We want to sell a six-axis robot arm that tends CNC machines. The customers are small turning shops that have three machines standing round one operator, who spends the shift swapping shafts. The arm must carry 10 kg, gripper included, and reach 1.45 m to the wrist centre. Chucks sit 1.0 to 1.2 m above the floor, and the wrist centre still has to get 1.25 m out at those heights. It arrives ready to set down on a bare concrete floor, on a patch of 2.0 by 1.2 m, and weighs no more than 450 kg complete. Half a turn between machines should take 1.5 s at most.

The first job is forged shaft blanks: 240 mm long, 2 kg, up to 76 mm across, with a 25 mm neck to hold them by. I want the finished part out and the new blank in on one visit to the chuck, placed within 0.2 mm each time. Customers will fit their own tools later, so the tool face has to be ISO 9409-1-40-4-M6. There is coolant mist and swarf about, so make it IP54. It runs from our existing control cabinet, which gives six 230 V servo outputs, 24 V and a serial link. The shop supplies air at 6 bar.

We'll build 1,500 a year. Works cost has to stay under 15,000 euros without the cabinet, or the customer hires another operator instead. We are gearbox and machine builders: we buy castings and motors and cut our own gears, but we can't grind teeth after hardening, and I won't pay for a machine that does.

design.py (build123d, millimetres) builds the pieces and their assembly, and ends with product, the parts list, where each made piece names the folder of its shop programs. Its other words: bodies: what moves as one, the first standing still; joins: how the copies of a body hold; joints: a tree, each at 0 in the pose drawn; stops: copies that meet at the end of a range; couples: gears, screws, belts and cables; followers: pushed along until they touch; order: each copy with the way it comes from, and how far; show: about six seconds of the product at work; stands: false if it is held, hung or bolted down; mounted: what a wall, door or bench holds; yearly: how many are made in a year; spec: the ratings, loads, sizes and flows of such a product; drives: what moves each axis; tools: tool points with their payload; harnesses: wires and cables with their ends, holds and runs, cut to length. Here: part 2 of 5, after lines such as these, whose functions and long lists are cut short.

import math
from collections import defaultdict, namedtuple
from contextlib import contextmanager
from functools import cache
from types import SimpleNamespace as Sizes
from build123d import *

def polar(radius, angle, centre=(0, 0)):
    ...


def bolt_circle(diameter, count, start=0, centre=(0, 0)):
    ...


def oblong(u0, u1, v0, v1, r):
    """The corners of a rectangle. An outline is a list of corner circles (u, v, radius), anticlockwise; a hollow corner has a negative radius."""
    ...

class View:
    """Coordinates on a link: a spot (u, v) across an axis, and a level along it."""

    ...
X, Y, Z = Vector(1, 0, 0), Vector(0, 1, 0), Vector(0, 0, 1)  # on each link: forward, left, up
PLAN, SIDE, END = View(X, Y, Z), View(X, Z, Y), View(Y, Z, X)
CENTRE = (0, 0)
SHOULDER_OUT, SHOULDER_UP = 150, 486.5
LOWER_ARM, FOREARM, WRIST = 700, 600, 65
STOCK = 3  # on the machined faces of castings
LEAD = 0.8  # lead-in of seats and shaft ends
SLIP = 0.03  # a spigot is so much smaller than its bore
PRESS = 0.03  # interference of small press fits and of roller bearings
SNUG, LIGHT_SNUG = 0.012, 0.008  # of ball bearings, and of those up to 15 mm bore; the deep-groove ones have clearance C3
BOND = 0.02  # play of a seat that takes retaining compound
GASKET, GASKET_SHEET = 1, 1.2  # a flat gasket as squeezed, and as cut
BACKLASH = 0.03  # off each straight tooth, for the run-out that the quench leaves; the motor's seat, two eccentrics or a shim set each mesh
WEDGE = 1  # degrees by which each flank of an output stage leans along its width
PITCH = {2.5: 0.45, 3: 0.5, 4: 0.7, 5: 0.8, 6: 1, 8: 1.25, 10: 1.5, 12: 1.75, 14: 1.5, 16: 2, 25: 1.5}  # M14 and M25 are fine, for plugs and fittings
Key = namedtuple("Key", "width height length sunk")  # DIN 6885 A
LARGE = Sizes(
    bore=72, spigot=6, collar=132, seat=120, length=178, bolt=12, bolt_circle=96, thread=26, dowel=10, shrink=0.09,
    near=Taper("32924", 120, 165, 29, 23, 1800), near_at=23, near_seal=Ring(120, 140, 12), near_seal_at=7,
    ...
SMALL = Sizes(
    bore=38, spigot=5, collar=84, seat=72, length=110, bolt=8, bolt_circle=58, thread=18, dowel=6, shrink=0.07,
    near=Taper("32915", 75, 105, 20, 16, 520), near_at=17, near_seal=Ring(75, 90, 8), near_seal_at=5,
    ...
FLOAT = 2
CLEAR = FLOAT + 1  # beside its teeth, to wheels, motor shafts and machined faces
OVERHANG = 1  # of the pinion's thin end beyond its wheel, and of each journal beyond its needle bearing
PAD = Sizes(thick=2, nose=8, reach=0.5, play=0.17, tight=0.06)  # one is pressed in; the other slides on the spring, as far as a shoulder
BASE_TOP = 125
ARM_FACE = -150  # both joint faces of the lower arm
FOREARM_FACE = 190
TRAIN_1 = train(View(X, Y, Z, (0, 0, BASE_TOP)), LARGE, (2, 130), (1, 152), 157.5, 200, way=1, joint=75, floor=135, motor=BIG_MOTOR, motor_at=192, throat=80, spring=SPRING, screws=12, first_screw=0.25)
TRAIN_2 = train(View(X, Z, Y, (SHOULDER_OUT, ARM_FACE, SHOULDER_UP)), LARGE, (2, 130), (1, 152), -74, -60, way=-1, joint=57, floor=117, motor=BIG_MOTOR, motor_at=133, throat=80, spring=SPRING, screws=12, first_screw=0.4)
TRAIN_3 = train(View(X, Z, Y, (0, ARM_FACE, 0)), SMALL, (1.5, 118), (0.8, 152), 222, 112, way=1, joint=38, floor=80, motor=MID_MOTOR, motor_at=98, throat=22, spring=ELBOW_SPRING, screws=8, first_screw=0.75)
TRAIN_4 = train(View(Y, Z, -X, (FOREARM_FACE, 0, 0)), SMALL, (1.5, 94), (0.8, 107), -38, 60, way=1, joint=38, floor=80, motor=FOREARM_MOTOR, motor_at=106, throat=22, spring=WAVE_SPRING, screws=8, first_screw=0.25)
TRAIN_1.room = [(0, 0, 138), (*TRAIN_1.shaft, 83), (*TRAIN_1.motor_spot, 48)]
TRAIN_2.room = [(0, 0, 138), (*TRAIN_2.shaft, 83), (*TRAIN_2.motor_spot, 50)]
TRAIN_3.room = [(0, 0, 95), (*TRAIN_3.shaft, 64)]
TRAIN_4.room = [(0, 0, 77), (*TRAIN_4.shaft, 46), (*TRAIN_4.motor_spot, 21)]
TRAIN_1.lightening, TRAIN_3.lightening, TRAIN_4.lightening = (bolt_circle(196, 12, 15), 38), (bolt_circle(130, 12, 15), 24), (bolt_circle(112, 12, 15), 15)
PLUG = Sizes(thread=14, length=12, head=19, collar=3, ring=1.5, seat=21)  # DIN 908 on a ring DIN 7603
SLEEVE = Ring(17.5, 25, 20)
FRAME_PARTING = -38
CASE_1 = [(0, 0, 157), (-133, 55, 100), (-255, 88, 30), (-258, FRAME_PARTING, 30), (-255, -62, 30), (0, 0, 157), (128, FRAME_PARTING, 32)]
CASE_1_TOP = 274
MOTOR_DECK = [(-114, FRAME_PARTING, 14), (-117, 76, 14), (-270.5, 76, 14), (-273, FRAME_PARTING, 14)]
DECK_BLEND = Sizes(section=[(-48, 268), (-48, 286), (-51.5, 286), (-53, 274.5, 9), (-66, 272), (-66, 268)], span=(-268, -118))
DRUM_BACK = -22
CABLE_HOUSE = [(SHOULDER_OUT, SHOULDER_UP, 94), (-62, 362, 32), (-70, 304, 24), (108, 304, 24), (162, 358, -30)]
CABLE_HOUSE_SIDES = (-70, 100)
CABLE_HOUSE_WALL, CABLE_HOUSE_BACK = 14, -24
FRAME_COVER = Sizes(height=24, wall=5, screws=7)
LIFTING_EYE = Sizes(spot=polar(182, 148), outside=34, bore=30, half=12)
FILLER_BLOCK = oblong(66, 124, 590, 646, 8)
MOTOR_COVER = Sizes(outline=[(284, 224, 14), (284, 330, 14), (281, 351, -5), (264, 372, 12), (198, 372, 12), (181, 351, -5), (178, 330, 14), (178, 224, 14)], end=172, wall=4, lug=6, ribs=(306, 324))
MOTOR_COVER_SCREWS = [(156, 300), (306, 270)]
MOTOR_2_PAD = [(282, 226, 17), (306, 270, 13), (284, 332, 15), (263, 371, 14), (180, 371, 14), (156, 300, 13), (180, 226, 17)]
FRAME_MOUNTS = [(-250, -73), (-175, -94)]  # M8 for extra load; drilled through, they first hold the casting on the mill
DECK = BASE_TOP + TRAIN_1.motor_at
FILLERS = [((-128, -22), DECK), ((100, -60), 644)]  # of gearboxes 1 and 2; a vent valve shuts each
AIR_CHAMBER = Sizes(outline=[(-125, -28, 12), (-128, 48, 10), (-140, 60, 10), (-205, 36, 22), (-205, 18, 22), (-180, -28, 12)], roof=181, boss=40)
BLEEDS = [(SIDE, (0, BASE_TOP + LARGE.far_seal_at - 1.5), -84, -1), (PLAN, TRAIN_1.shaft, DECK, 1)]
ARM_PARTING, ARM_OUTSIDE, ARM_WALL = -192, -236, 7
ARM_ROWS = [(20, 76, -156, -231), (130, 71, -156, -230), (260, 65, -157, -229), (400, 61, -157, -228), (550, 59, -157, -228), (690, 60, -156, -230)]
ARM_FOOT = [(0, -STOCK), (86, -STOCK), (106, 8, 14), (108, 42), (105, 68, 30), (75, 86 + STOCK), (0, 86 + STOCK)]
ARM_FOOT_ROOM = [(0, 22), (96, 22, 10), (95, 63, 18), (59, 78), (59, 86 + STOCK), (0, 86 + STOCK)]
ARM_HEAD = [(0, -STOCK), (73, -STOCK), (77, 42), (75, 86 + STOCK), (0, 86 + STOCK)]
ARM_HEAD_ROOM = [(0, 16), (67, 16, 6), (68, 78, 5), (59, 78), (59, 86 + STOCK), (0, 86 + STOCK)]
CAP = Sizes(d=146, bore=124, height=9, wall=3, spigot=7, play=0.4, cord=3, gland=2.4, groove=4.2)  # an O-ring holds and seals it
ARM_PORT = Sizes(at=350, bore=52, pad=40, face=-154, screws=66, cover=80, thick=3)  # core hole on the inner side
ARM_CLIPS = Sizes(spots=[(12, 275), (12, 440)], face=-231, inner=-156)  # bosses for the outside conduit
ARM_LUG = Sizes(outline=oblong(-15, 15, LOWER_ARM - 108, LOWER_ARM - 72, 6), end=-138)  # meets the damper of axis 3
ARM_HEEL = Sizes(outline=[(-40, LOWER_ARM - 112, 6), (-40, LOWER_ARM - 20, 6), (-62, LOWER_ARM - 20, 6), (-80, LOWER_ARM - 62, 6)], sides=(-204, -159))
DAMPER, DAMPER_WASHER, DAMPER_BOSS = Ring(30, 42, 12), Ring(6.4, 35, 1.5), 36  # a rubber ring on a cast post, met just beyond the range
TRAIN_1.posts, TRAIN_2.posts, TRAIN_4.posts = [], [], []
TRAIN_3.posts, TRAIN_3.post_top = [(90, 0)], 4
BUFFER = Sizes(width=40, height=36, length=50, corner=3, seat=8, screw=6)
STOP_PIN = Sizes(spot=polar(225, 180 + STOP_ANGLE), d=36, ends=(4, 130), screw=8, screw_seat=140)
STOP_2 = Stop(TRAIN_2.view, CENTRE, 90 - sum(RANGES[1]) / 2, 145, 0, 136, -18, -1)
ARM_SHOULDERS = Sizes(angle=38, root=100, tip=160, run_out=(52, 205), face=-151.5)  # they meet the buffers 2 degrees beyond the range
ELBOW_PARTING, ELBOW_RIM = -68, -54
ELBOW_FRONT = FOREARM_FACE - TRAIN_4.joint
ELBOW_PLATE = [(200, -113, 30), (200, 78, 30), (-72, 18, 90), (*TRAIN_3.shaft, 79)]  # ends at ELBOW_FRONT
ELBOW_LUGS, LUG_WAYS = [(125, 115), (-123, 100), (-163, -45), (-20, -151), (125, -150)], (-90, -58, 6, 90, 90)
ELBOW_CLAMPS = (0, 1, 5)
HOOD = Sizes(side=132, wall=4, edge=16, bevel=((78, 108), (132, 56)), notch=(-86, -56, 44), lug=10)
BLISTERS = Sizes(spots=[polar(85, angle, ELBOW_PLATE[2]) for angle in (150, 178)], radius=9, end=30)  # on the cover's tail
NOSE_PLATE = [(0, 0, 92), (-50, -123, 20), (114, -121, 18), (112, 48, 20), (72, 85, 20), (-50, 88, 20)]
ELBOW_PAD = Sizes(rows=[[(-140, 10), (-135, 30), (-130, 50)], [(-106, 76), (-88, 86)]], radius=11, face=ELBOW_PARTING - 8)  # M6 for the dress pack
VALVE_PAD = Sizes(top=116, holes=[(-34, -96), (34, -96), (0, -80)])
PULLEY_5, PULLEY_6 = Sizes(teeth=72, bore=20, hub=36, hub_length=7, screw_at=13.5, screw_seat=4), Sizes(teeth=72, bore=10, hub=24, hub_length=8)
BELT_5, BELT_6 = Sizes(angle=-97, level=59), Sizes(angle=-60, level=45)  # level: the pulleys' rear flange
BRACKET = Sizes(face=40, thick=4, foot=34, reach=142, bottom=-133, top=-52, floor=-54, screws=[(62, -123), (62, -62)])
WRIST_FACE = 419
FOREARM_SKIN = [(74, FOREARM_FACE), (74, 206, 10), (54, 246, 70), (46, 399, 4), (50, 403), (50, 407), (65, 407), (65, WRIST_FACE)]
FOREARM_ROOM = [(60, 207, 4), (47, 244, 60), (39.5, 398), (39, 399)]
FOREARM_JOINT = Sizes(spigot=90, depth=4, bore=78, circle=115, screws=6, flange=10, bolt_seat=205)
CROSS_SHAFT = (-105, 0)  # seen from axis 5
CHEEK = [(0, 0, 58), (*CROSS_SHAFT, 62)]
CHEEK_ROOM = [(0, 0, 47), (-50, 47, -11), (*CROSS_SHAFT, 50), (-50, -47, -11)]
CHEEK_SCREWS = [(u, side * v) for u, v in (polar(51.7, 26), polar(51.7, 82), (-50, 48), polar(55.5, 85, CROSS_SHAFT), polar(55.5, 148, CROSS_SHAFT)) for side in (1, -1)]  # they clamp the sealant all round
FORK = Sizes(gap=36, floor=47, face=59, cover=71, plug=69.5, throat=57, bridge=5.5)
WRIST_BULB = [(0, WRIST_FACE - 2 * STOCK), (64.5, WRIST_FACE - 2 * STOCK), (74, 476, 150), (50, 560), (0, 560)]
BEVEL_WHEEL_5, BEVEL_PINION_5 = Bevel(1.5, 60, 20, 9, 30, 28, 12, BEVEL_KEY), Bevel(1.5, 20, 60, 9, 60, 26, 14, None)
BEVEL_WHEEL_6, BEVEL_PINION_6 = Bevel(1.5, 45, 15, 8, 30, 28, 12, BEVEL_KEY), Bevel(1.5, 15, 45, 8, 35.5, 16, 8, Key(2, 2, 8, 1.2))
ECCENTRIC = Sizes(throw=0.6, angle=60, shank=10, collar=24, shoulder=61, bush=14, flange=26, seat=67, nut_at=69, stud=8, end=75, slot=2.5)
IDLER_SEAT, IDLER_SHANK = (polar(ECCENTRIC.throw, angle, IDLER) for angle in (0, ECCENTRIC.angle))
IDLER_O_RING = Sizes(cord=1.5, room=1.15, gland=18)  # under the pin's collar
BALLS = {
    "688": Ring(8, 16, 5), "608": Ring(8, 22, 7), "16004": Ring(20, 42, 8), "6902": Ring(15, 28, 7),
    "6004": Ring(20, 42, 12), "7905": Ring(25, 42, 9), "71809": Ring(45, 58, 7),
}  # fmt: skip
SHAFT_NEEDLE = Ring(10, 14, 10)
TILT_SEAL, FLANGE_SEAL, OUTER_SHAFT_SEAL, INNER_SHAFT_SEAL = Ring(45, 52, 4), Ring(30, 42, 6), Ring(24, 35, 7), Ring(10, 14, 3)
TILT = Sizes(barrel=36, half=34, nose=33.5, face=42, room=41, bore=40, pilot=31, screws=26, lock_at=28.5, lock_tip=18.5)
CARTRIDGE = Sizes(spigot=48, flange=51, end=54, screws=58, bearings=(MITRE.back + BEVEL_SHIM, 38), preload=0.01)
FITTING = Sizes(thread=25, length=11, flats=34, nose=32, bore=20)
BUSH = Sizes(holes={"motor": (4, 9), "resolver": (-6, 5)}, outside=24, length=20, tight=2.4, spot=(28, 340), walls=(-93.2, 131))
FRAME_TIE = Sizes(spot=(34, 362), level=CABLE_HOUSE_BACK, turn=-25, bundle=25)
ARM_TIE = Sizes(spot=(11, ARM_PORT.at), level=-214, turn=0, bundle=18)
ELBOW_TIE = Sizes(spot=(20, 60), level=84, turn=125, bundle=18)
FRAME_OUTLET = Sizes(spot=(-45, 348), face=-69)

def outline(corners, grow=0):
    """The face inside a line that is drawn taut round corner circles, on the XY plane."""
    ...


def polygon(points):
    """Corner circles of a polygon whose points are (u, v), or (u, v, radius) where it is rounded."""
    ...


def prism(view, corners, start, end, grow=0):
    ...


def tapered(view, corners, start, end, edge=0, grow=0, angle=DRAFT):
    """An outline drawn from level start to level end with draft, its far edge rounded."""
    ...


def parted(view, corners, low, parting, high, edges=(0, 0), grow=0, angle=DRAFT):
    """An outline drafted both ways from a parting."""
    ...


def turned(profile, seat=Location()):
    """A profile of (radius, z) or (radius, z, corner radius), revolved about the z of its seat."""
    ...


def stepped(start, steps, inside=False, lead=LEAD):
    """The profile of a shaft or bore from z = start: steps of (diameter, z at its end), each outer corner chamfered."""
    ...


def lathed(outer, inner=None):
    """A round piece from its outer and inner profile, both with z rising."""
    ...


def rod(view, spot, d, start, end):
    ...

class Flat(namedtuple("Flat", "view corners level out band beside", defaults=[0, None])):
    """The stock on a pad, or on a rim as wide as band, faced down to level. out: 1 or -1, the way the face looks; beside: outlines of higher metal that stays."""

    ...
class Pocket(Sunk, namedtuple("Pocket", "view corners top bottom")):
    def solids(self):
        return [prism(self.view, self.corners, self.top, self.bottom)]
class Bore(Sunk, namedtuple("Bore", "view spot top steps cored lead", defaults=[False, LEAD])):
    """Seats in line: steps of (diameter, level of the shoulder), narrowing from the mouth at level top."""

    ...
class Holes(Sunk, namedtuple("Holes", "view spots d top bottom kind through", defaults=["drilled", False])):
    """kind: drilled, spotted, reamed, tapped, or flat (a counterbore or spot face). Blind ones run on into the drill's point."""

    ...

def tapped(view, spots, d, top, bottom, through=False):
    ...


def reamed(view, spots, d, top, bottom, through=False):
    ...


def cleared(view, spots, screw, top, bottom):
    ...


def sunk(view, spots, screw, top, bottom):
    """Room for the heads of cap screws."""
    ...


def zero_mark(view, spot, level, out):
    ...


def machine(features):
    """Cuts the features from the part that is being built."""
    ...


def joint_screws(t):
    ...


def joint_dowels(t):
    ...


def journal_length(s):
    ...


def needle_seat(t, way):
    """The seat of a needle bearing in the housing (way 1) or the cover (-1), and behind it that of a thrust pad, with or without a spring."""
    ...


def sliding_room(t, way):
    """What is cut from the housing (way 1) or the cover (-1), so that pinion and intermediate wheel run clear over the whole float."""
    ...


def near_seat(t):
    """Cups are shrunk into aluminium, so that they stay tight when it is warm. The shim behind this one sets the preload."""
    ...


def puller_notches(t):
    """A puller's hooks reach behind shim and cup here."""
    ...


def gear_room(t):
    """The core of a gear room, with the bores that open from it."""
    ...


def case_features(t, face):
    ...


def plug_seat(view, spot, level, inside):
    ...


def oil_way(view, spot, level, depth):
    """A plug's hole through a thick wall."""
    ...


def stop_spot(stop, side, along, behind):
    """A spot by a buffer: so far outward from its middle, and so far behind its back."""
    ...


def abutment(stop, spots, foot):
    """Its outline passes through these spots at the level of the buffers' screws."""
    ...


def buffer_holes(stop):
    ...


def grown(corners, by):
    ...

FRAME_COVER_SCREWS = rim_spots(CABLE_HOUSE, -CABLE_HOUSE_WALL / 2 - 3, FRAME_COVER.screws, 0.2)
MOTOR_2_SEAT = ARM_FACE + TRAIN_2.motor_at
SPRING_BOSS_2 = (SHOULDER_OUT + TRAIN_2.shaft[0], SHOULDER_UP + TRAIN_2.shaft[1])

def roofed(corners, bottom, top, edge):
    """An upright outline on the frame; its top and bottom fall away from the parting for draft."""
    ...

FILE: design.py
@cache
def frame_skin():
    view, parting = TRAIN_2.view, FRAME_PARTING - ARM_FACE
    with BuildPart() as skin:
        add(roofed(CASE_1, BASE_TOP + TRAIN_1.joint - STOCK - 1, CASE_1_TOP, 16))
        add(roofed([(0, 0, LARGE.far.outside / 2 + 11)], CASE_1_TOP - 20, BASE_TOP + LARGE.wall + 4, 12))
        add(roofed(MOTOR_DECK, CASE_1_TOP - 20, BASE_TOP + TRAIN_1.motor_at + STOCK + 1, 9))
        add(prism(END, polygon(DECK_BLEND.section), *DECK_BLEND.span))
        add(parted(SIDE, FILLER_BLOCK, ARM_FACE + TRAIN_2.joint + 4, FRAME_PARTING, DRUM_BACK - 4, (6, 6)))
        add(parted(view, TRAIN_2.room, TRAIN_2.joint - STOCK, parting, DRUM_BACK - ARM_FACE, (0, 12), LARGE.rim + 1.5))
        add(parted(SIDE, CABLE_HOUSE, CABLE_HOUSE_SIDES[0], FRAME_PARTING, CABLE_HOUSE_SIDES[1] + STOCK, (12, 0)))
        add(parted(SIDE, oblong(-88, 120, 240, 320, 12), CABLE_HOUSE_SIDES[0] + 4, FRAME_PARTING, CABLE_HOUSE_SIDES[1] - 6, (8, 8)))
        add(parted(SIDE, MOTOR_2_PAD, FRAME_PARTING - 12, FRAME_PARTING, MOTOR_2_SEAT + STOCK, (8, 0)))
        add(tapered(view, [(*TRAIN_2.shaft, 17)], parting, needle_seat(TRAIN_2, 1).bottom + 7, 5))
        eye = LIFTING_EYE
        add(parted(view, [(*eye.spot, eye.outside), (eye.spot[0] / 2, eye.spot[1] / 2, 64)], parting - eye.half, parting, parting + eye.half, (5, 5)))
        for way in (1, -1):
            add(tapered(view, [(*eye.spot, eye.bore / 2 + 2)], parting + way * (eye.half + 1), parting, angle=8), mode=Mode.SUBTRACT)
    return skin.part


@cache
def cable_room():
    with BuildPart() as room:
        add(tapered(SIDE, CABLE_HOUSE, CABLE_HOUSE_SIDES[1] + 2 * STOCK, CABLE_HOUSE_BACK, grow=-CABLE_HOUSE_WALL - 3, angle=1))
        add(tapered(TRAIN_2.view, [(0, 0, 90)], TRAIN_2.floor, LARGE.wall), mode=Mode.SUBTRACT)
        add(prism(PLAN, oblong(-150, 200, -50, 150, 0), 250, BASE_TOP + LARGE.wall), mode=Mode.SUBTRACT)
    return room.part


def frame_rooms():
    return [gear_room(TRAIN_1), gear_room(TRAIN_2), cable_room()]


FRAME_CUTS = [
    Flat(PLAN, MOTOR_DECK, BASE_TOP + TRAIN_1.motor_at, 1, beside=[]),
    Flat(SIDE, CABLE_HOUSE, CABLE_HOUSE_SIDES[1], 1, band=19),
    Flat(SIDE, [*MOTOR_2_PAD[:4], (168, 369, 14), (152, 300, 13), (152, 222, 13)], MOTOR_2_SEAT, 1, beside=[[(*SPRING_BOSS_2, 17)], oblong(0, 161, 150, 276, 1), oblong(100, 300, 386, 500, 1)]),
    *case_features(TRAIN_1, CASE_1),
    *case_features(TRAIN_2, grown(TRAIN_2.room, LARGE.rim - 2)),
    Bore(TRAIN_1.view, STOP_PIN.spot, TRAIN_1.joint, [(STOP_PIN.d, STOP_PIN.ends[1])]),
    sunk(TRAIN_1.view, [STOP_PIN.spot], STOP_PIN.screw, CASE_1_TOP - BASE_TOP + 6, STOP_PIN.screw_seat),
    cleared(TRAIN_1.view, [STOP_PIN.spot], STOP_PIN.screw, STOP_PIN.screw_seat, STOP_PIN.ends[1]),
    tapped(SIDE, FRAME_COVER_SCREWS, 6, CABLE_HOUSE_SIDES[1], CABLE_HOUSE_SIDES[1] - 14),
    tapped(SIDE, MOTOR_COVER_SCREWS, 6, MOTOR_2_SEAT, MOTOR_2_SEAT - 12),
    Holes(SIDE, [FRAME_OUTLET.spot], 44, CABLE_HOUSE_SIDES[0] - 1, FRAME_OUTLET.face, "flat"),
    tapped(SIDE, [FRAME_OUTLET.spot], FITTING.thread, FRAME_OUTLET.face, FRAME_OUTLET.face + 14),
    Holes(SIDE, [FRAME_OUTLET.spot], 22, FRAME_OUTLET.face, CABLE_HOUSE_BACK, through=True),
]
FRAME_FIRST = [Holes(PLAN, FRAME_MOUNTS, 8 - PITCH[8], CASE_1_TOP, BASE_TOP + TRAIN_1.joint - 2 * STOCK, through=True)]
FRAME_CUTS += [tapped(PLAN, [FILLERS[0][0]], PLUG.thread, DECK, BASE_TOP + AIR_CHAMBER.roof, through=True), plug_seat(PLAN, *FILLERS[1], 0)[0], *oil_way(PLAN, *FILLERS[1], 36)]
FRAME_LAST = [tapped(PLAN, FRAME_MOUNTS, 8, CASE_1_TOP, CASE_1_TOP - 12), tapped(SIDE, [FRAME_TIE.spot], 6, CABLE_HOUSE_BACK, CABLE_HOUSE_BACK - 9)]
FRAME_LAST += [Holes(END, [BUSH.spot], BUSH.outside, x, x - math.copysign(22, x), through=True) for x in BUSH.walls]
for view, spot, level, out in BLEEDS:
    FRAME_LAST += [Holes(view, [spot], 2.5, level, level - out * 20, through=True), tapped(view, [spot], 6, level, level - out * 9)]
FRAME_CUTS.append(Holes(SIDE, [BLEEDS[0][1]], 12, BLEEDS[0][2] - STOCK, BLEEDS[0][2], "flat"))


def make_frame():
    with BuildPart() as frame:
        add(frame_skin())
        add(frame_rooms(), mode=Mode.SUBTRACT)
        machine(FRAME_FIRST + FRAME_CUTS + FRAME_LAST)
    return frame.part


FRAME_COVER_RIM = CABLE_HOUSE_SIDES[1] + GASKET
FRAME_COVER_TOP = CABLE_HOUSE_SIDES[1] + FRAME_COVER.height
FRAME_COVER_CUTS = [
    Flat(SIDE, CABLE_HOUSE, FRAME_COVER_RIM, -1),
    cleared(SIDE, FRAME_COVER_SCREWS, 6, FRAME_COVER_RIM, FRAME_COVER_RIM + 12),
    sunk(SIDE, FRAME_COVER_SCREWS, 6, FRAME_COVER_TOP, FRAME_COVER_RIM + 9),
]


def frame_cover_skin():
    return tapered(SIDE, CABLE_HOUSE, FRAME_COVER_RIM - STOCK, FRAME_COVER_TOP, 12, -1)


def frame_cover_room():
    return tapered(SIDE, CABLE_HOUSE, FRAME_COVER_RIM - STOCK, FRAME_COVER_TOP - FRAME_COVER.wall, 5, -CABLE_HOUSE_WALL - 4)


def make_frame_cover():
    with BuildPart() as cover:
        add(frame_cover_skin())
        add(frame_cover_room(), mode=Mode.SUBTRACT)
        machine(FRAME_COVER_CUTS)
    return cover.part


MOTOR_COVER_NOTCH = [(*SPRING_BOSS_2, 20), (168, BUSH.spot[1], 14)]  # for the spring's boss and the leads
MOTOR_COVER_CUTS = [cleared(SIDE, MOTOR_COVER_SCREWS, 6, MOTOR_2_SEAT, MOTOR_2_SEAT + MOTOR_COVER.lug)]


def motor_cover_skin():
    with BuildPart() as skin:
        add(tapered(SIDE, MOTOR_COVER.outline, MOTOR_2_SEAT, MOTOR_COVER.end, 8, angle=1))
        for z in MOTOR_COVER.ribs:
            add(tapered(SIDE, [(MOTOR_COVER.outline[0][0] + 12.5, z, 6)], MOTOR_2_SEAT, MOTOR_COVER.end - 12, 2, angle=1))
        for spot in MOTOR_COVER_SCREWS:
            add(tapered(SIDE, [(*spot, 11.5)], MOTOR_2_SEAT, MOTOR_2_SEAT + MOTOR_COVER.lug, 2))
    return skin.part


def motor_cover_room():
    with BuildPart() as room:
        add(tapered(SIDE, MOTOR_COVER.outline, MOTOR_2_SEAT, MOTOR_COVER.end - MOTOR_COVER.wall, 4, -MOTOR_COVER.wall, 1))
        add(tapered(SIDE, MOTOR_COVER_NOTCH, MOTOR_2_SEAT, BUSH.spot[0] + 16))
    return room.part


def make_motor_cover():
    with BuildPart() as cover:
        add(motor_cover_skin())
        add(motor_cover_room(), mode=Mode.SUBTRACT)
        machine(MOTOR_COVER_CUTS)
    return cover.part


# ================================================================ gear covers
# They sit metal to metal on two dowels. Flange sealant closes the joint, as it does those of the wrist; it has no thickness to draw

TRAIN_1.cover = Sizes(outline=CASE_1, outside=62, sunk=15, sunk_from=61, screw_seat=64, plug=(-215, 20), mark=zero_mark(SIDE, (0, BASE_TOP + 10), -95, -1))
TRAIN_2.cover = Sizes(outline=grown(TRAIN_2.room, LARGE.rim), outside=4, sunk=22, sunk_from=-6, screw_seat=42, plug=(76, -212), mark=zero_mark(TRAIN_2.view, (114, 0), 4, -1))
TRAIN_3.cover = Sizes(outline=grown(TRAIN_3.room, SMALL.rim), outside=26, sunk=11, sunk_from=21, screw_seat=29, plug=(-92, -102), mark=zero_mark(END, (ARM_FACE + 10, 0), -63.3, -1))
TRAIN_4.cover = Sizes(outline=NOSE_PLATE, outside=26, sunk=11, sunk_from=1, screw_seat=29, plug=(96, -12), mark=zero_mark(PLAN, (FOREARM_FACE - 14, 0), 82, 1))


def cover_last(t):
    if t is not TRAIN_2:
        return [t.cover.mark]
    face = SHOULDER_OUT + COVER_2_PAD.face
    return [t.cover.mark, tapped(END, COVER_2_PAD.holes, 5, face, face + 9), *buffer_holes(STOP_2), *oil_way(LEVEL_PLUG, CENTRE, LEVEL_BOSS.face, 40)]


def cover_holes(t):
    return cleared(t.view, joint_screws(t), t.stack.screw, t.joint + STOCK, t.cover.sunk_from)


def cover_cuts(t):
    c, s = t.cover, t.stack
    cuts = [
        Flat(t.view, grown(c.outline, 8 * (t is TRAIN_2)), t.joint, 1),
        near_seat(t)._replace(steps=near_seat(t).steps[:2]),
        Bore(t.view, CENTRE, 2, [(s.near.bore + 4, s.near_seal_at + 1)], cored=True, lead=0),
        puller_notches(t),
        *sliding_room(t, -1),
        needle_seat(t, -1),
        reamed(t.view, joint_dowels(t), s.screw, t.joint, t.joint - 7.5),
        Holes(t.view, joint_screws(t), c.sunk, c.sunk_from, c.screw_seat, "flat"),
        *plug_seat(t.view, c.plug, c.outside + 2, c.outside + 14),
    ]
    if t is TRAIN_1:
        cuts.append(Bore(t.view, STOP_PIN.spot, t.joint, [(STOP_PIN.d + 2, c.outside - 0.5)], lead=0))
    if t is TRAIN_2:
        b = LEVEL_BOSS
        cuts.append(Pocket(LEVEL_VIEW, oblong(b.face, b.face + 21, -b.half - 12, b.half + 12, 10.4), b.top, t.joint))
    if t.posts:
        cuts += [Holes(t.view, t.posts, DAMPER_BOSS, t.post_top - STOCK - 1, t.post_top, "flat"), tapped(t.view, t.posts, 6, t.post_top, t.post_top + 12)]
    return cuts


def damper_post(t, spot):
    shoulder = t.post_top + DAMPER.width
    return tapered(t.view, [(*spot, DAMPER_BOSS / 2)], t.joint - 8, shoulder, angle=1) + tapered(t.view, [(*spot, DAMPER.bore / 2 + 0.4)], shoulder, t.post_top - STOCK)


def cover_hub(t, profile):
    return turned([(0, 2), *profile, (0, profile[-1][1])], t.view.seat())


COVER_2_PAD = Sizes(face=-160, top=22, span=(-28, 8), holes=[(ARM_FACE + level, SHOULDER_UP + v) for level in (33, 48) for v in (-20, 0)])  # takes the calibration tool
COVER_2_POCKET = grown(TRAIN_2.room, -8)
LEVEL_BOSS = Sizes(angle=144, face=157, half=30, top=10, plug=32)  # gearbox 2 is filled up to its plug
LEVEL_VIEW = View(*(SIDE.point(polar(1, LEVEL_BOSS.angle + turn)) for turn in (0, 90)), Y, TRAIN_2.view.origin)
LEVEL_PLUG = View(Y, LEVEL_VIEW.v, LEVEL_VIEW.u, LEVEL_VIEW.point(level=LEVEL_BOSS.plug))
STOP_2_CORNERS = [stop_spot(STOP_2, side, side * along * (BUFFER.width / 2 + 3), 0) for side in (1, -1) for along in (1, -1)]


def gear_cover_room(t):
    """The bearing bore as cast, and in the deep cover of axis 2 a hollow round it."""
    with BuildPart() as room:
        if t is TRAIN_2:
            add(tapered(t.view, COVER_2_POCKET, t.joint + STOCK, t.cover.outside + 12, 16, angle=3))
            under_stop = [(*polar(radius, STOP_2.middle + 180), 30) for radius in (70, STOP_2.reach + 4)]
            for boss in ([(0, 0, 97)], [(*t.shaft, 25), (t.shaft[0] / 2, t.shaft[1] / 2, 24), *under_stop]):
                add(tapered(t.view, boss, t.cover.outside + 4, t.joint + STOCK, angle=3), mode=Mode.SUBTRACT)
        add(near_seat(t).core(0))
    return room.part


def gear_cover_1_skin():
    t = TRAIN_1
    with BuildPart() as skin:
        add(tapered(t.view, t.cover.outline, t.joint + STOCK, t.cover.outside, 5))
        add(cover_hub(t, [(94, 2, 4), (98, 44, 20), (134, t.cover.outside + 1)]))
        add(tapered(t.view, [(*t.shaft, 24), (t.shaft[0] / 2, t.shaft[1] / 2, 14)], t.joint, 42, 6, angle=5))
    return skin.part


def gear_cover_2_skin():
    t = TRAIN_2
    with BuildPart() as skin:
        add(tapered(t.view, t.cover.outline, t.joint + STOCK, t.cover.outside, 32))
        add(tapered(t.view, oblong(COVER_2_PAD.face, -135, *COVER_2_PAD.span, 5), t.joint + STOCK, COVER_2_PAD.top, 3))
        add(tapered(LEVEL_VIEW, oblong(115, LEVEL_BOSS.face + STOCK, -LEVEL_BOSS.half, LEVEL_BOSS.half, 6), t.joint + STOCK, LEVEL_BOSS.top, 4))
        add(abutment(STOP_2, STOP_2_CORNERS, t.cover.outside + 32))
    return skin.part


def small_cover_skin(t, hub, edge):
    with BuildPart() as skin:
        add(tapered(t.view, t.cover.outline, t.joint + STOCK, t.cover.outside, edge))
        add(cover_hub(t, hub))
        add(tapered(t.view, [(*t.shaft, 18), (t.shaft[0] / 2, t.shaft[1] / 2, 12)], t.joint, needle_seat(t, -1).bottom - 5, 5, angle=5))
        for spot in t.posts:
            add(damper_post(t, spot))
    return skin.part


def gear_cover_3_skin():
    return small_cover_skin(TRAIN_3, [(62, 2, 4), (66, 27)], 4)


def gear_cover_4_skin():
    return small_cover_skin(TRAIN_4, [(78, 2, 10), (87, 30)], 9)


def make_gear_cover(t, skin):
    with BuildPart() as cover:
        add(skin)
        add(gear_cover_room(t), mode=Mode.SUBTRACT)
        machine([cover_holes(t), *cover_cuts(t), *cover_last(t)])
    return cover.part


# ================================================================ lower arm

ARM_HUBS = [(CENTRE, LARGE, ARM_FOOT, ARM_FOOT_ROOM), ((0, LOWER_ARM), SMALL, ARM_HEAD, ARM_HEAD_ROOM)]
ARM_PORT_SCREWS = bolt_circle(ARM_PORT.screws, 2, 90, (0, ARM_PORT.at))


def arm_bolt_seat(room):
    return ARM_FACE - room[0][1] + STOCK


def arm_beam(wall=0):
    """The beam between the hubs, or with a wall the room in it: six-sided sections, widest at the parting."""
    sections = []
    for z, half, inner, outer in ARM_ROWS:
        right = [(half - 25, outer + 18, 18), (half - 24, ARM_PARTING, 24), (half - 25, inner - 18, 18)]
        sections.append(PLAN.plane(z) * outline(right + [(-x, y, r) for x, y, r in right[::-1]], -wall).outer_wire())
    return Solid.make_loft(sections)


@cache
def lower_arm_skin():
    with BuildPart() as skin:
        add(arm_beam())
        for spot, _, hub, _ in ARM_HUBS:
            add(turned(hub, SIDE.seat(spot, ARM_FACE, -1)))
        add(tapered(SIDE, [(0, ARM_PORT.at, ARM_PORT.pad + 1)], -170, ARM_PORT.face + STOCK))
        add(tapered(SIDE, ARM_LUG.outline, -162, ARM_LUG.end, 3))
        add(parted(SIDE, ARM_HEEL.outline, ARM_HEEL.sides[0], ARM_PARTING, ARM_HEEL.sides[1], (4, 4)))
        s = ARM_SHOULDERS
        front = [polar(s.root, 90 - s.angle), polar(s.tip, 90 - s.angle), s.run_out]
        add(parted(SIDE, polygon([(side * x, z, 5) for side in (1, -1) for x, z in front[::side]]), ARM_PARTING - 5, ARM_PARTING, s.face, (3, 2)))
        for spot in ARM_CLIPS.spots:
            add(tapered(SIDE, [(*spot, 14)], -224, ARM_CLIPS.face, 1, angle=10))
    return skin.part


@cache
def lower_arm_room():
    with BuildPart() as room:
        add(arm_beam(ARM_WALL))
        for spot, _, _, hollow in ARM_HUBS:
            add(rod(SIDE, spot, 126, ARM_FACE, ARM_OUTSIDE), mode=Mode.SUBTRACT)
            add(turned(hollow, SIDE.seat(spot, ARM_FACE, -1)))
        add(tapered(SIDE, [(ARM_TIE.spot[0] - 2, ARM_PORT.at, 19)], ARM_OUTSIDE, ARM_TIE.level, 1), mode=Mode.SUBTRACT)
        add(rod(SIDE, (0, ARM_PORT.at), ARM_PORT.bore, ARM_PARTING, ARM_PORT.face + STOCK))
    return room.part


def axle_socket(view, spot, face, way, stack, seat):
    """The recess, bolt holes and dowel hole by which a link sits on a hollow axle."""
    floor = face + way * stack.spigot
    return [
        Bore(view, spot, face, [(stack.near.bore, floor), (stack.bore, seat + way * (STOCK + 1))]),
        cleared(view, bolt_circle(stack.bolt_circle, 8, 22.5, spot), stack.bolt, floor, seat + way * STOCK),
        reamed(view, [polar(stack.bolt_circle / 2, 0, spot)], stack.dowel, floor, seat + way * STOCK, through=True),
    ]


LOWER_ARM_FIRST = [tapped(SIDE, ARM_CLIPS.spots, 6, *span, through=True) for span in ((ARM_CLIPS.face, -219), (ARM_CLIPS.inner, -166))]
LOWER_ARM_LAST = [tapped(SIDE, [ARM_TIE.spot], 6, ARM_TIE.level, ARM_TIE.level - 7.5), zero_mark(END, (ARM_FACE - 22, 0), 107, 1), zero_mark(END, (ARM_FACE - 7, LOWER_ARM), -74, -1)]
LOWER_ARM_CUTS = [
    Flat(SIDE, [(0, 0, 96)], ARM_FACE, 1),
    Flat(SIDE, [(0, LOWER_ARM, 75)], ARM_FACE, 1, beside=[grown(ARM_LUG.outline, 0.6)]),
    Flat(SIDE, [(0, ARM_PORT.at, ARM_PORT.pad + 1)], ARM_PORT.face, 1, beside=[]),
    tapped(SIDE, ARM_PORT_SCREWS, 5, ARM_PORT.face, -166, through=True),
]
for spot, stack, _, hollow in ARM_HUBS:
    LOWER_ARM_CUTS += [
        Flat(SIDE, [(*spot, 82)], ARM_OUTSIDE, -1),
        Bore(SIDE, spot, ARM_OUTSIDE, [(CAP.bore, ARM_OUTSIDE + 11)], cored=True),
        Bore(SIDE, spot, arm_bolt_seat(hollow) - STOCK, [(stack.bolt_circle + 22, arm_bolt_seat(hollow))], lead=0),
        *axle_socket(SIDE, spot, ARM_FACE, -1, stack, arm_bolt_seat(hollow)),
    ]


def make_lower_arm():
    with BuildPart() as arm:
        add(lower_arm_skin())
        add(lower_arm_room(), mode=Mode.SUBTRACT)
        machine(LOWER_ARM_FIRST + LOWER_ARM_CUTS + LOWER_ARM_LAST)
    return arm.part


CAP_NECK = CAP.bore / 2 - CAP.gland


def make_arm_cap():
    rim, bead, top = CAP.d / 2, CAP.bore / 2 - CAP.play, CAP.height
    with BuildPart() as cap:
        add(turned([(0, 0), (rim, 0), (rim - 1, 4.5, 3), (30, top, 150), (0, top)]))
        add(lathed([(bead - LEAD, -CAP.spigot), (bead, -CAP.groove - 1), (bead, -CAP.groove), (CAP_NECK, -CAP.groove), (CAP_NECK, 0)]))
        add(turned([(0, -CAP.spigot), (CAP_NECK - 2, -CAP.spigot), (CAP_NECK - 2.5, 3, 2), (30, top - CAP.wall, 150), (0, top - CAP.wall)]), mode=Mode.SUBTRACT)
    return cap.part


# ================================================================ elbow

CASE_4 = [(0, 0, 91), (-60, -106, 7), (*TRAIN_4.shaft, 60), (*TRAIN_4.motor_spot, 35), (92, 8, 28), (0, 0, 91), (-60, 86, 7)]
CASE_4_BACK = FOREARM_FACE - TRAIN_4.motor_at
BOSS_4 = [(0, 0, 52), (-60, 48, 6), (-60, -48, 6)]


def ahead_of(x):
    return prism(END, oblong(-300, 300, -300, 300, 0), x, 400)


def square_about(spot, side, r=4):
    return oblong(spot[0] - side / 2, spot[0] + side / 2, spot[1] - side / 2, spot[1] + side / 2, r)


def lug(spot):
    root = polar(20, LUG_WAYS[ELBOW_LUGS.index(spot)], spot)
    return [(*spot, HOOD.lug), (*root, HOOD.lug + 4)]


@cache
def elbow_skin():
    t, rim, parting = TRAIN_3, ELBOW_RIM + STOCK, ELBOW_PARTING
    with BuildPart() as skin:
        add(tapered(SIDE, ELBOW_PLATE, parting, rim, grow=0.5))
        for spot in ELBOW_LUGS:
            add(tapered(SIDE, lug(spot), parting, rim))
        add(tapered(SIDE, ELBOW_PLATE, rim, ELBOW_RIM - 6, 3, -9, 5), mode=Mode.SUBTRACT)
        add(tapered(t.view, t.room, parting - ARM_FACE, t.joint - STOCK, grow=SMALL.rim + 1))
        add(tapered(SIDE, oblong(-60, 60, 70, VALVE_PAD.top + STOCK + 1, 5), parting, ARM_FACE + t.joint + 2))
        add(tapered(SIDE, square_about(t.motor_spot, 86, 8), parting, ARM_FACE + t.motor_at + STOCK))
        for row in ELBOW_PAD.rows:
            add(tapered(SIDE, [(*spot, ELBOW_PAD.radius) for spot in (row[0], row[-1])], parting, ELBOW_PAD.face, 2, angle=5))
        for _, z in BRACKET.screws:
            add(parted(SIDE, [(BRACKET.face + BRACKET.foot / 2, z, 18)], parting - 3, parting, rim))
        add(tapered(t.view, [(0, 0, 54)], t.floor + 4, SMALL.wall, 4))
        add(tapered(t.view, [(*t.shaft, 17)], t.floor + 4, needle_seat(t, 1).bottom + 5, 4))
        for section, back in ((CASE_4, CASE_4_BACK - STOCK - 1.8), (BOSS_4, FOREARM_FACE - SMALL.wall - 1)):
            add(prism(END, section, 0, 200) & parted(SIDE, oblong(back, 300, -200, 200, 8), -120, parting, 140, angle=1))
        add(ahead_of(ELBOW_FRONT + STOCK), mode=Mode.SUBTRACT)
    return skin.part


def elbow_rooms():
    return [gear_room(TRAIN_3), gear_room(TRAIN_4)]


ELBOW_FIRST = [tapped(SIDE, ELBOW_LUGS, 6, ELBOW_RIM + STOCK, ELBOW_PARTING, through=True)]
# Three screw holes of gearbox 4 are drilled through: like the lugs, they hold the casting on its fixture
ELBOW_FIRST.append(Holes(TRAIN_4.view, [joint_screws(TRAIN_4)[k] for k in ELBOW_CLAMPS], 6 - PITCH[6], TRAIN_4.joint - STOCK, TRAIN_4.motor_at + 2 * STOCK, through=True))
ELBOW_CUTS = [
    Flat(SIDE, ELBOW_PLATE, ELBOW_RIM, 1, band=10, beside=[oblong(ELBOW_FRONT + 14, 300, -200, 200, 1)]),
    Holes(SIDE, ELBOW_LUGS, 32, ELBOW_RIM + STOCK + 1, ELBOW_RIM, "flat"),
    Holes(END, [ELBOW_TIE.spot], 15, CASE_4_BACK - 6, ELBOW_TIE.level, "flat"),
    tapped(END, [ELBOW_TIE.spot], 6, ELBOW_TIE.level, ELBOW_TIE.level + 11),
    Flat(SIDE, square_about(TRAIN_3.motor_spot, 86, 8), ARM_FACE + TRAIN_3.motor_at, 1, beside=[[(0, 0, 54)], [(*TRAIN_3.shaft, 17)]]),
    Holes(SIDE, [(BRACKET.face + BRACKET.foot / 2, z) for _, z in BRACKET.screws], 42, ELBOW_RIM + STOCK + 1, ELBOW_RIM, "flat"),
    tapped(SIDE, sum(ELBOW_PAD.rows, []), 6, ELBOW_PAD.face, ELBOW_PAD.face + 9),
    tapped(SIDE, BRACKET.screws, 6, ELBOW_RIM, ELBOW_RIM - 9.5),
    Flat(END, square_about(TRAIN_4.motor_spot, 66, 11), CASE_4_BACK, -1, beside=[]),
    *case_features(TRAIN_3, grown(TRAIN_3.room, SMALL.rim - 1)),
    *case_features(TRAIN_4, oblong(-95, 130, -150, 115, 5)),
    Flat(PLAN, oblong(-62, 62, -112, -64, 2), VALVE_PAD.top, 1, beside=[]),
    tapped(PLAN, VALVE_PAD.holes[:2], 8, VALVE_PAD.top, VALVE_PAD.top - 17),
    tapped(PLAN, VALVE_PAD.holes[2:], 8, VALVE_PAD.top, VALVE_PAD.top - 12),
]


def make_elbow_housing():
    with BuildPart() as housing:
        add(elbow_skin())
        add(elbow_rooms(), mode=Mode.SUBTRACT)
        machine(ELBOW_FIRST + ELBOW_CUTS)
    return housing.part


HOOD_RIM = ELBOW_RIM + GASKET
HOOD_CUTS = [Flat(SIDE, oblong(-182, ELBOW_FRONT, -164, 128, 5), HOOD_RIM, -1), cleared(SIDE, ELBOW_LUGS, 6, HOOD_RIM, HOOD_RIM + HOOD.lug)]


def hood(wall=0):
    """The elbow cover's body, or with a wall the room in it."""
    (y0, z0), (y1, z1) = HOOD.bevel
    x, z, y = HOOD.notch
    with BuildPart() as body:
        add(tapered(SIDE, ELBOW_PLATE, HOOD_RIM - STOCK, HOOD.side - wall, grow=-wall))
        add(prism(END, polygon([(2 * y0 - y1, 2 * z0 - z1, 1), (2 * y1 - y0, 2 * z1 - z0, 1), (300, 300, 1)]), -300, 300, wall), mode=Mode.SUBTRACT)
        fillet([e for f in body.faces() if f.normal_at().Y > 0.5 for e in f.edges()], HOOD.edge - wall)
        add(tapered(SIDE, oblong(-300, x, -300, z, 16), HOOD.side + 1, y - wall, 8 + wall, wall), mode=Mode.SUBTRACT)
    return body.part


def elbow_cover_skin():
    with BuildPart() as skin:
        add(hood())
        add([tapered(SIDE, [(*spot, BLISTERS.radius)], HOOD_RIM - STOCK, BLISTERS.end, 6) for spot in BLISTERS.spots])
        for spot in ELBOW_LUGS:
            add(tapered(SIDE, lug(spot), HOOD_RIM - STOCK, HOOD_RIM + HOOD.lug, 2))
        add(ahead_of(ELBOW_FRONT - GASKET), mode=Mode.SUBTRACT)
    return skin.part


def make_elbow_cover():
    with BuildPart() as cover:
        add(elbow_cover_skin())
        add(hood(HOOD.wall), mode=Mode.SUBTRACT)
        machine(HOOD_CUTS)
    return cover.part


# ================================================================ forearm, along its own z

FOREARM_END = WRIST_FACE + FOREARM_JOINT.depth - 0.5
FOREARM_SCREWS = bolt_circle(FOREARM_JOINT.circle, FOREARM_JOINT.screws, 30)
FOREARM_CUTS = [
    *axle_socket(PLAN, CENTRE, FOREARM_FACE, 1, SMALL, FOREARM_JOINT.bolt_seat)[1:],
    Holes(PLAN, bolt_circle(SMALL.bolt_circle, 8, 22.5), 17, FOREARM_JOINT.bolt_seat + STOCK, FOREARM_JOINT.bolt_seat, "flat"),
    cleared(PLAN, FOREARM_SCREWS, 6, WRIST_FACE, WRIST_FACE - FOREARM_JOINT.flange - 2),
]
FOREARM_MARK = zero_mark(SIDE, (0, FOREARM_FACE + 6), FOREARM_SKIN[0][0], 1)
FOREARM_SPIGOT = [((FOREARM_JOINT.spigot - SLIP) / 2, WRIST_FACE), ((FOREARM_JOINT.spigot - SLIP) / 2, FOREARM_END - LEAD), (FOREARM_JOINT.spigot / 2 - LEAD, FOREARM_END)]
FOREARM_SOCKET = stepped(FOREARM_FACE, [(SMALL.near.bore, FOREARM_FACE + SMALL.spigot), (SMALL.bore, FOREARM_ROOM[0][1] + STOCK)], inside=True)[:-1]


def make_forearm():
    with BuildPart() as forearm:
        add(lathed(FOREARM_SKIN + FOREARM_SPIGOT))
        add(lathed([*FOREARM_ROOM, (FOREARM_JOINT.bore / 2, FOREARM_END)]), mode=Mode.SUBTRACT)
        add(lathed(FOREARM_SOCKET), mode=Mode.SUBTRACT)
        machine([*FOREARM_CUTS, FOREARM_MARK])
    return forearm.part


# ================================================================ wrist housing, side covers and tilt body

LEFT, RIGHT = (View(X, Z, Y * side, (FOREARM, 0, 0)) for side in (1, -1))  # levels run outward from the middle plane
CROSS_AT = FOREARM + CROSS_SHAFT[0]
INPUT_BEARING_AT = WRIST_FACE + FOREARM_JOINT.depth
SEAL_CARRIER_SCREWS = bolt_circle(54, 3)
CHEEK_DOWEL = (-62, 52)
BRIDGE = [(*CROSS_SHAFT, 15), (-50, 0, 22)]
THROAT = polygon([(80, -90), (80, 90), (-140, 90), (CROSS_SHAFT[0] + FORK.throat, 32, 50), (CROSS_SHAFT[0] + FORK.throat, -32, 50), (-140, -90)])


@cache
def wrist_skin():
    reach = FORK.face + STOCK
    with BuildPart() as skin:
        add(turned(WRIST_BULB, END.seat(turn=90)))
        add(parted(LEFT, oblong(WRIST_FACE - STOCK - 1 - FOREARM, 100, -100, 100, 5), -reach, 0, reach, angle=1.2), mode=Mode.INTERSECT)
        add(parted(LEFT, CHEEK, -reach, 0, reach))
    return skin.part


@cache
def wrist_rooms():
    with BuildPart() as gears:
        for view in (LEFT, RIGHT):
            add(tapered(view, CHEEK_ROOM, FORK.face + STOCK, FORK.floor))
            add(tapered(view, [(*CROSS_SHAFT, 49.4)], FORK.floor, 0))
        add(parted(LEFT, BRIDGE, -FORK.bridge, 0, FORK.bridge), mode=Mode.SUBTRACT)
    return [gears.part, prism(LEFT, THROAT, -FORK.gap, FORK.gap)]


WRIST_CUTS = [
    Flat(END, [(0, 0, 67)], WRIST_FACE, -1),
    Bore(END, CENTRE, WRIST_FACE, [(FOREARM_JOINT.spigot, INPUT_BEARING_AT), (BALLS["6004"].outside, INPUT_BEARING_AT + BALLS["6004"].width), (36, CROSS_AT - 42)]),
    tapped(END, FOREARM_SCREWS, 6, WRIST_FACE, WRIST_FACE + 15),
    tapped(END, SEAL_CARRIER_SCREWS, 4, INPUT_BEARING_AT, INPUT_BEARING_AT + 10),
    Holes(LEFT, [CROSS_SHAFT], 14, 1, -1, "flat"),
]

for view in (LEFT, RIGHT):
    WRIST_CUTS += [
        Flat(view, oblong(WRIST_FACE - STOCK - FOREARM, CHEEK[0][2] + 2, -64, 64, 5), FORK.face, 1),
        Bore(view, CENTRE, FORK.floor, [(BALLS["71809"].outside - SNUG, FORK.floor - BALLS["71809"].width), (TILT_SEAL.outside, FORK.gap - 1)], lead=0.4),
        Bore(view, CROSS_SHAFT, FORK.bridge, [(BALLS["688"].outside - SNUG, FORK.bridge - BALLS["688"].width)], lead=0.4),
        tapped(view, CHEEK_SCREWS, 4, FORK.face, FORK.face - 10),
        reamed(view, [CHEEK_DOWEL, (CHEEK_DOWEL[0], -CHEEK_DOWEL[1])], 4, FORK.face, FORK.face - 6),
    ]
WRIST_MARK = zero_mark(PLAN, (FOREARM, FORK.gap + 5), CHEEK[0][2] - 1, 1)


def make_wrist_housing():
    with BuildPart() as housing:
        add(wrist_skin())
        add(wrist_rooms(), mode=Mode.SUBTRACT)
        machine([*WRIST_CUTS, WRIST_MARK])
    return housing.part


WRIST_COVER_CUTS = [
    Flat(PLAN, CHEEK, FORK.face, -1),
    Bore(PLAN, CROSS_SHAFT, FORK.face, [(BALLS["608"].outside - SNUG, FORK.face + 1 + BALLS["608"].width), (17, FORK.face + 8.5)], lead=0.4),
    Bore(PLAN, IDLER_SEAT, FORK.face, [(ECCENTRIC.collar + 2, ECCENTRIC.shoulder), (IDLER_O_RING.gland, ECCENTRIC.shoulder + IDLER_O_RING.room), (ECCENTRIC.bush, FORK.cover + 1)], lead=0),
    Holes(PLAN, [IDLER_SEAT], ECCENTRIC.flange + 2, FORK.cover + 1, ECCENTRIC.seat, "flat"),
    reamed(PLAN, [CHEEK_DOWEL, (CHEEK_DOWEL[0], -CHEEK_DOWEL[1])], 4, FORK.face, FORK.face + 4.5),
    cleared(PLAN, CHEEK_SCREWS, 4, FORK.face, FORK.face + 5),
    sunk(PLAN, CHEEK_SCREWS, 4, FORK.cover, FORK.face + 4),
    *plug_seat(PLAN, CENTRE, FORK.plug, FORK.face),
]


def wrist_cover_casting():
    with BuildPart() as casting:
        add(tapered(PLAN, CHEEK, FORK.face - STOCK, FORK.cover, 7, -0.5))
        add(tapered(PLAN, [(0, 0, 44)], FORK.cover - 1, FORK.cover + 3, 2, angle=20))
        add(tapered(PLAN, [(0, 0, 22)], FORK.cover + 3, FORK.cover + 0.5, 2, angle=20), mode=Mode.SUBTRACT)
    return casting.part


def make_wrist_cover():
    with BuildPart() as cover:
        add(wrist_cover_casting())
        machine(WRIST_COVER_CUTS)
    return cover.part


TILT_SCREWS = bolt_circle(TILT.screws, 4, 45)
CARTRIDGE_SCREWS = bolt_circle(CARTRIDGE.screws, 6, 30)
TILT_BORE = Bore(END, CENTRE, TILT.face, [(CARTRIDGE.spigot, CARTRIDGE.bearings[0] - 0.5), (TILT.room, -14)], lead=0.4)
TILT_CUTS = [
    *[Flat(SIDE, [(0, 0, TILT.barrel + 1)], side * TILT.half, side) for side in (1, -1)],
    Bore(SIDE, CENTRE, TILT.half, [(TILT.bore, TILT.pilot)], lead=0.4),
    tapped(SIDE, TILT_SCREWS, 5, TILT.pilot, 17, through=True),
    reamed(SIDE, [(0, -TILT.screws / 2)], 4, TILT.pilot, TILT.pilot - 5),
    Bore(SIDE, CENTRE, -TILT.half, [(TILT.bore, -4)], lead=0.4),
    Flat(END, [(0, 0, TILT.nose + 1)], TILT.face, 1),
    TILT_BORE,
    tapped(END, CARTRIDGE_SCREWS, 4, TILT.face, TILT.face - 9),
]
TILT_LAST = [tapped(END, [(-TILT.lock_at, 0)], 5, -TILT.barrel - 0.5, -TILT.lock_tip - 0.5, through=True), zero_mark(PLAN, (0, TILT.half - 5), TILT.barrel + 0.2, 1)]


def tilt_body_skin():
    with BuildPart() as skin:
        add(parted(SIDE, [(0, 0, TILT.barrel + 1)], -TILT.half - STOCK, 0, TILT.half + STOCK))
        add(lathed([(TILT.nose, 0), (TILT.nose, TILT.face + STOCK)]).moved(END.seat(turn=90)))
    return skin.part


def make_tilt_body():
    with BuildPart() as body:
        add(tilt_body_skin())
        machine(TILT_CUTS + TILT_LAST)
    return body.part


# ================================================================ gears, axles and shafts


def tip(gear):
    return gear.module * (gear.teeth + 2 + 2 * gear.shift)


def thicker(gear, along):
    """How much thicker than nominal a tooth is, so far from the middle of its width. Wedged teeth have no play."""
    return 2 * (along - gear.even) * math.tan(math.radians(gear.wedge)) - BACKLASH * (abs(gear.wedge) < WEDGE)


def flank(gear, along=0):
    """Half a tooth as (radius, angle from its middle): the root, then four points of the involute."""
    pressure, pitch = math.radians(20), gear.module * gear.teeth / 2
    base, top, root = pitch * math.cos(pressure), tip(gear) / 2 - 0.01, tip(gear) / 2 - 2.25 * gear.module
    thickness = gear.module * (math.pi / 2 + 2 * gear.shift * math.tan(pressure)) + thicker(gear, along)

    def half(radius):
        here = math.acos(min(1, base / radius))
        return math.degrees(thickness / (2 * pitch) + math.tan(pressure) - pressure - math.tan(here) + here)

    start = base if root < base - 0.1 else root
    return [(r, half(r)) for r in [root] * (start > root) + [start + share * (top - start) for share in (0, 0.2, 0.55, 1)]]


def teeth_outline(gear, along=0):
    edges, half, step = [], flank(gear, along), 360 / gear.teeth
    for k in range(gear.teeth):
        rising, falling = ([Vector(polar(r, k * step + side * a)) for r, a in half] for side in (-1, 1))
        for points in (rising, falling):
            curve = Edge.make_spline(points[-4:]) if gear.teeth < 20 else Edge.make_three_point_arc(points[-4], *points[-2:])
            edges += [curve] + [Edge.make_line(*points[:2])] * (len(points) > 4)
        edges += [Edge.make_line(rising[-1], falling[-1]), Edge.make_line(falling[0], polar(half[0][0], (k + 1) * step - half[0][1]))]
    return Wire(edges)


def tooth_gaps(gear, start, end):
    """The room round spur teeth between two levels; one tooth points along x."""
    if gear.wedge:
        teeth = Solid.make_loft([Plane.XY.offset(z) * teeth_outline(gear, z - (start + end) / 2) for z in (start - 0.5, end + 0.5)], ruled=True)
        return rod(PLAN, CENTRE, tip(gear) + 2, start, end) - teeth
    return Solid.extrude(Plane.XY.offset(start) * Face(Wire.make_circle(tip(gear) / 2 + 1), [teeth_outline(gear)]), (0, 0, end - start))


def hub_keyway(key, bore, start, end):
    return prism(PLAN, oblong(0, bore / 2 + key.height - key.sunk + 0.3, -key.width / 2, key.width / 2, 0), start, end)


def key_outline(key, middle=0):
    return [(0, middle + side * (key.length - key.width) / 2, key.width / 2) for side in (-1, 1)]


def shaft_keyway(key, d, middle):
    return Pocket(END, key_outline(key, middle), d / 2 + 0.2, d / 2 - key.sunk)


# A round piece: outer and inner profile, milled features, teeth as (gear, from, to), a broached keyway as (key, bore, from, to),
# a groove as (diameter, from, to), and its zero mark.
Round = namedtuple("Round", "outer inner cuts teeth keyway groove marks", defaults=[None, (), None, None, None, ()])


def make_round(piece):
    with BuildPart() as part:
        add(lathed(piece.outer, piece.inner))
        machine([*piece.cuts, *piece.marks])
        if piece.groove:
            add(lathed(square_step(2 * piece.groove[0], *piece.groove[1:]), square_step(*piece.groove)), mode=Mode.SUBTRACT)
        if piece.keyway:
            add(hub_keyway(*piece.keyway), mode=Mode.SUBTRACT)
        if piece.teeth:
            add(tooth_gaps(*piece.teeth), mode=Mode.SUBTRACT)
    return part.part


def bored(d, start, end, lead=LEAD):
    return stepped(start, [(d, end)], inside=True, lead=lead)


def square_step(d, start, end):
    return [(d / 2, start), (d / 2, end)]


def axle(s):
    far_end = [(s.seat + s.shrink, s.far_at), (s.far.bore + PRESS, s.far_at + s.far.width), (s.far.bore, s.length)]
    outer = stepped(-s.spigot, [(s.near.bore, s.near_at), (s.near.bore + PRESS, s.near_at + s.near.width), (s.collar, s.wheel_at), *far_end])
    seat = BALLS["6004"]  # the small axle carries the outer wrist shaft in its end
    bore = [(s.bore, s.length - seat.width), (seat.outside - SNUG, s.length)] if s is SMALL else [(s.bore, s.length)]
    cuts = [
        tapped(PLAN, bolt_circle(s.bolt_circle, 8, 22.5), s.bolt, -s.spigot, s.thread - s.spigot),
        reamed(PLAN, [(s.bolt_circle / 2, 0)], s.dowel, -s.spigot, s.dowel + 1 - s.spigot),
        shaft_keyway(s.key, s.seat, s.wheel_at + s.wheel_width / 2),
    ]
    return Round(outer, stepped(-s.spigot, bore, inside=True), cuts)


def output_wheel(t):
    """Its teeth taper along their width, against those of the sprung pinion, which wedges in and bears on both flanks."""
    s = t.stack
    holes = [Holes(PLAN, *t.lightening, s.wheel_width, 0, through=True)]
    return Round(square_step(tip(t.wheel), 0, s.wheel_width), bored(s.seat, 0, s.wheel_width), holes, (t.wheel, 0, s.wheel_width), (s.key, s.seat, 0, s.wheel_width))


def intermediate_wheel(t):
    s = t.stack
    return Round(square_step(tip(t.step), 0, s.step_width), bored(s.needle.bore, 0, s.step_width), (), (t.step, 0, s.step_width), (s.step_key, s.needle.bore, 0, s.step_width))


def intermediate_shaft(t):
    s, d = t.stack, t.stack.needle.bore
    teeth_from = journal_length(s)
    teeth_to = teeth_from + OVERHANG + s.wheel_width + CLEAR
    seat_to = teeth_to + s.step_width
    thin_end = (tip(t.pinion) / 2 - t.pinion.module / 10, teeth_from)  # coned, so that the tips keep their land
    outer = [(d / 2 - 0.4, 0), *square_step(d, 0.4, teeth_from), thin_end, *square_step(tip(t.pinion), (teeth_from + teeth_to) / 2, teeth_to)]
    outer += [*square_step(d + PRESS, teeth_to, seat_to), *square_step(d, seat_to, seat_to + teeth_from - 0.4), (d / 2 - 0.4, seat_to + teeth_from)]
    return Round(outer, None, [shaft_keyway(s.step_key, d, (teeth_to + seat_to) / 2)], (t.pinion, teeth_from, teeth_to))


def pin_hole(socket, d, at):
    return Holes(END, [(0, at)], socket.pin, d / 2, -d / 2, through=True)


def motor_pinion(t):
    """Its shank is bonded and pinned in the motor's shaft, whose end lies at z = 0."""
    socket, end = t.motor.socket, CLEAR + t.stack.step_width + FLOAT
    d = socket.d - BOND
    outer = [(d / 2 - 0.5, -socket.depth), *square_step(d, 0.5 - socket.depth, 1), *square_step(tip(t.motor_pinion), 1, end)]
    return Round(outer, None, [pin_hole(socket, socket.d, -socket.pin_at)], (t.motor_pinion, 1, end))


def thrust_pad(s):
    return Round([*square_step(s.pad - PAD.play, 0, PAD.thick), *square_step(PAD.nose, PAD.thick, PAD.thick + PAD.reach)])


STOP_PIN_BAR = Round(stepped(STOP_PIN.ends[0], [(STOP_PIN.d - SLIP, STOP_PIN.ends[1])], lead=1.5), cuts=[tapped(PLAN, [CENTRE], STOP_PIN.screw, STOP_PIN.ends[1], STOP_PIN.ends[1] - 18)])
GUIDE_SLEEVE = Round([*square_step(SLEEVE.outside - SLIP, 0, SLEEVE.width - LEAD), (SLEEVE.outside / 2 - LEAD, SLEEVE.width)], bored(SLEEVE.bore, 0, SLEEVE.width, 0))

# Wrist shafts, along the forearm from axis 3
SHAFT_5_ENDS = BELT_5.level + 0.5, CROSS_AT - 47
SHAFT_5_NOSE = CROSS_AT - BEVEL_PINION_5.back - 0.5
SHAFT_6_ENDS = BELT_6.level - PULLEY_6.hub_length, CROSS_AT - 26.5
SHAFT_6_NOSE = CROSS_AT - BEVEL_PINION_6.back
REAR_BEARING_AT, REAR_NEEDLE_AT = FOREARM_FACE - SMALL.length, SHAFT_5_ENDS[0] + INNER_SHAFT_SEAL.width
SEAL_CARRIER_AT = INPUT_BEARING_AT - OUTER_SHAFT_SEAL.width - 2
PULLEY_KEY = Key(3, 3, 10, 1.8)
SHAFT_6_KEYS = [(PULLEY_KEY, 10, BELT_6.level), (BEVEL_PINION_6.key, 8, SHAFT_6_NOSE + 4.4)]
# Too thin for keys: its pinion is shrunk on and holds 30 N m, its pulley is clamped and holds 15, and the motor gives it 5.7 at most.
OUTER_SHAFT = Round(
    stepped(SHAFT_5_ENDS[0], [(20, REAR_BEARING_AT + 12), (25, SEAL_CARRIER_AT - 3), (OUTER_SHAFT_SEAL.bore, INPUT_BEARING_AT), (20 + SNUG, SHAFT_5_NOSE), (BEVEL_PINION_5.bore + PRESS, SHAFT_5_ENDS[1])], lead=0.4),
    stepped(SHAFT_5_ENDS[0], [(SHAFT_NEEDLE.outside - PRESS, REAR_NEEDLE_AT + SHAFT_NEEDLE.width), (11.5, SHAFT_5_ENDS[1])], inside=True, lead=0.3),
)
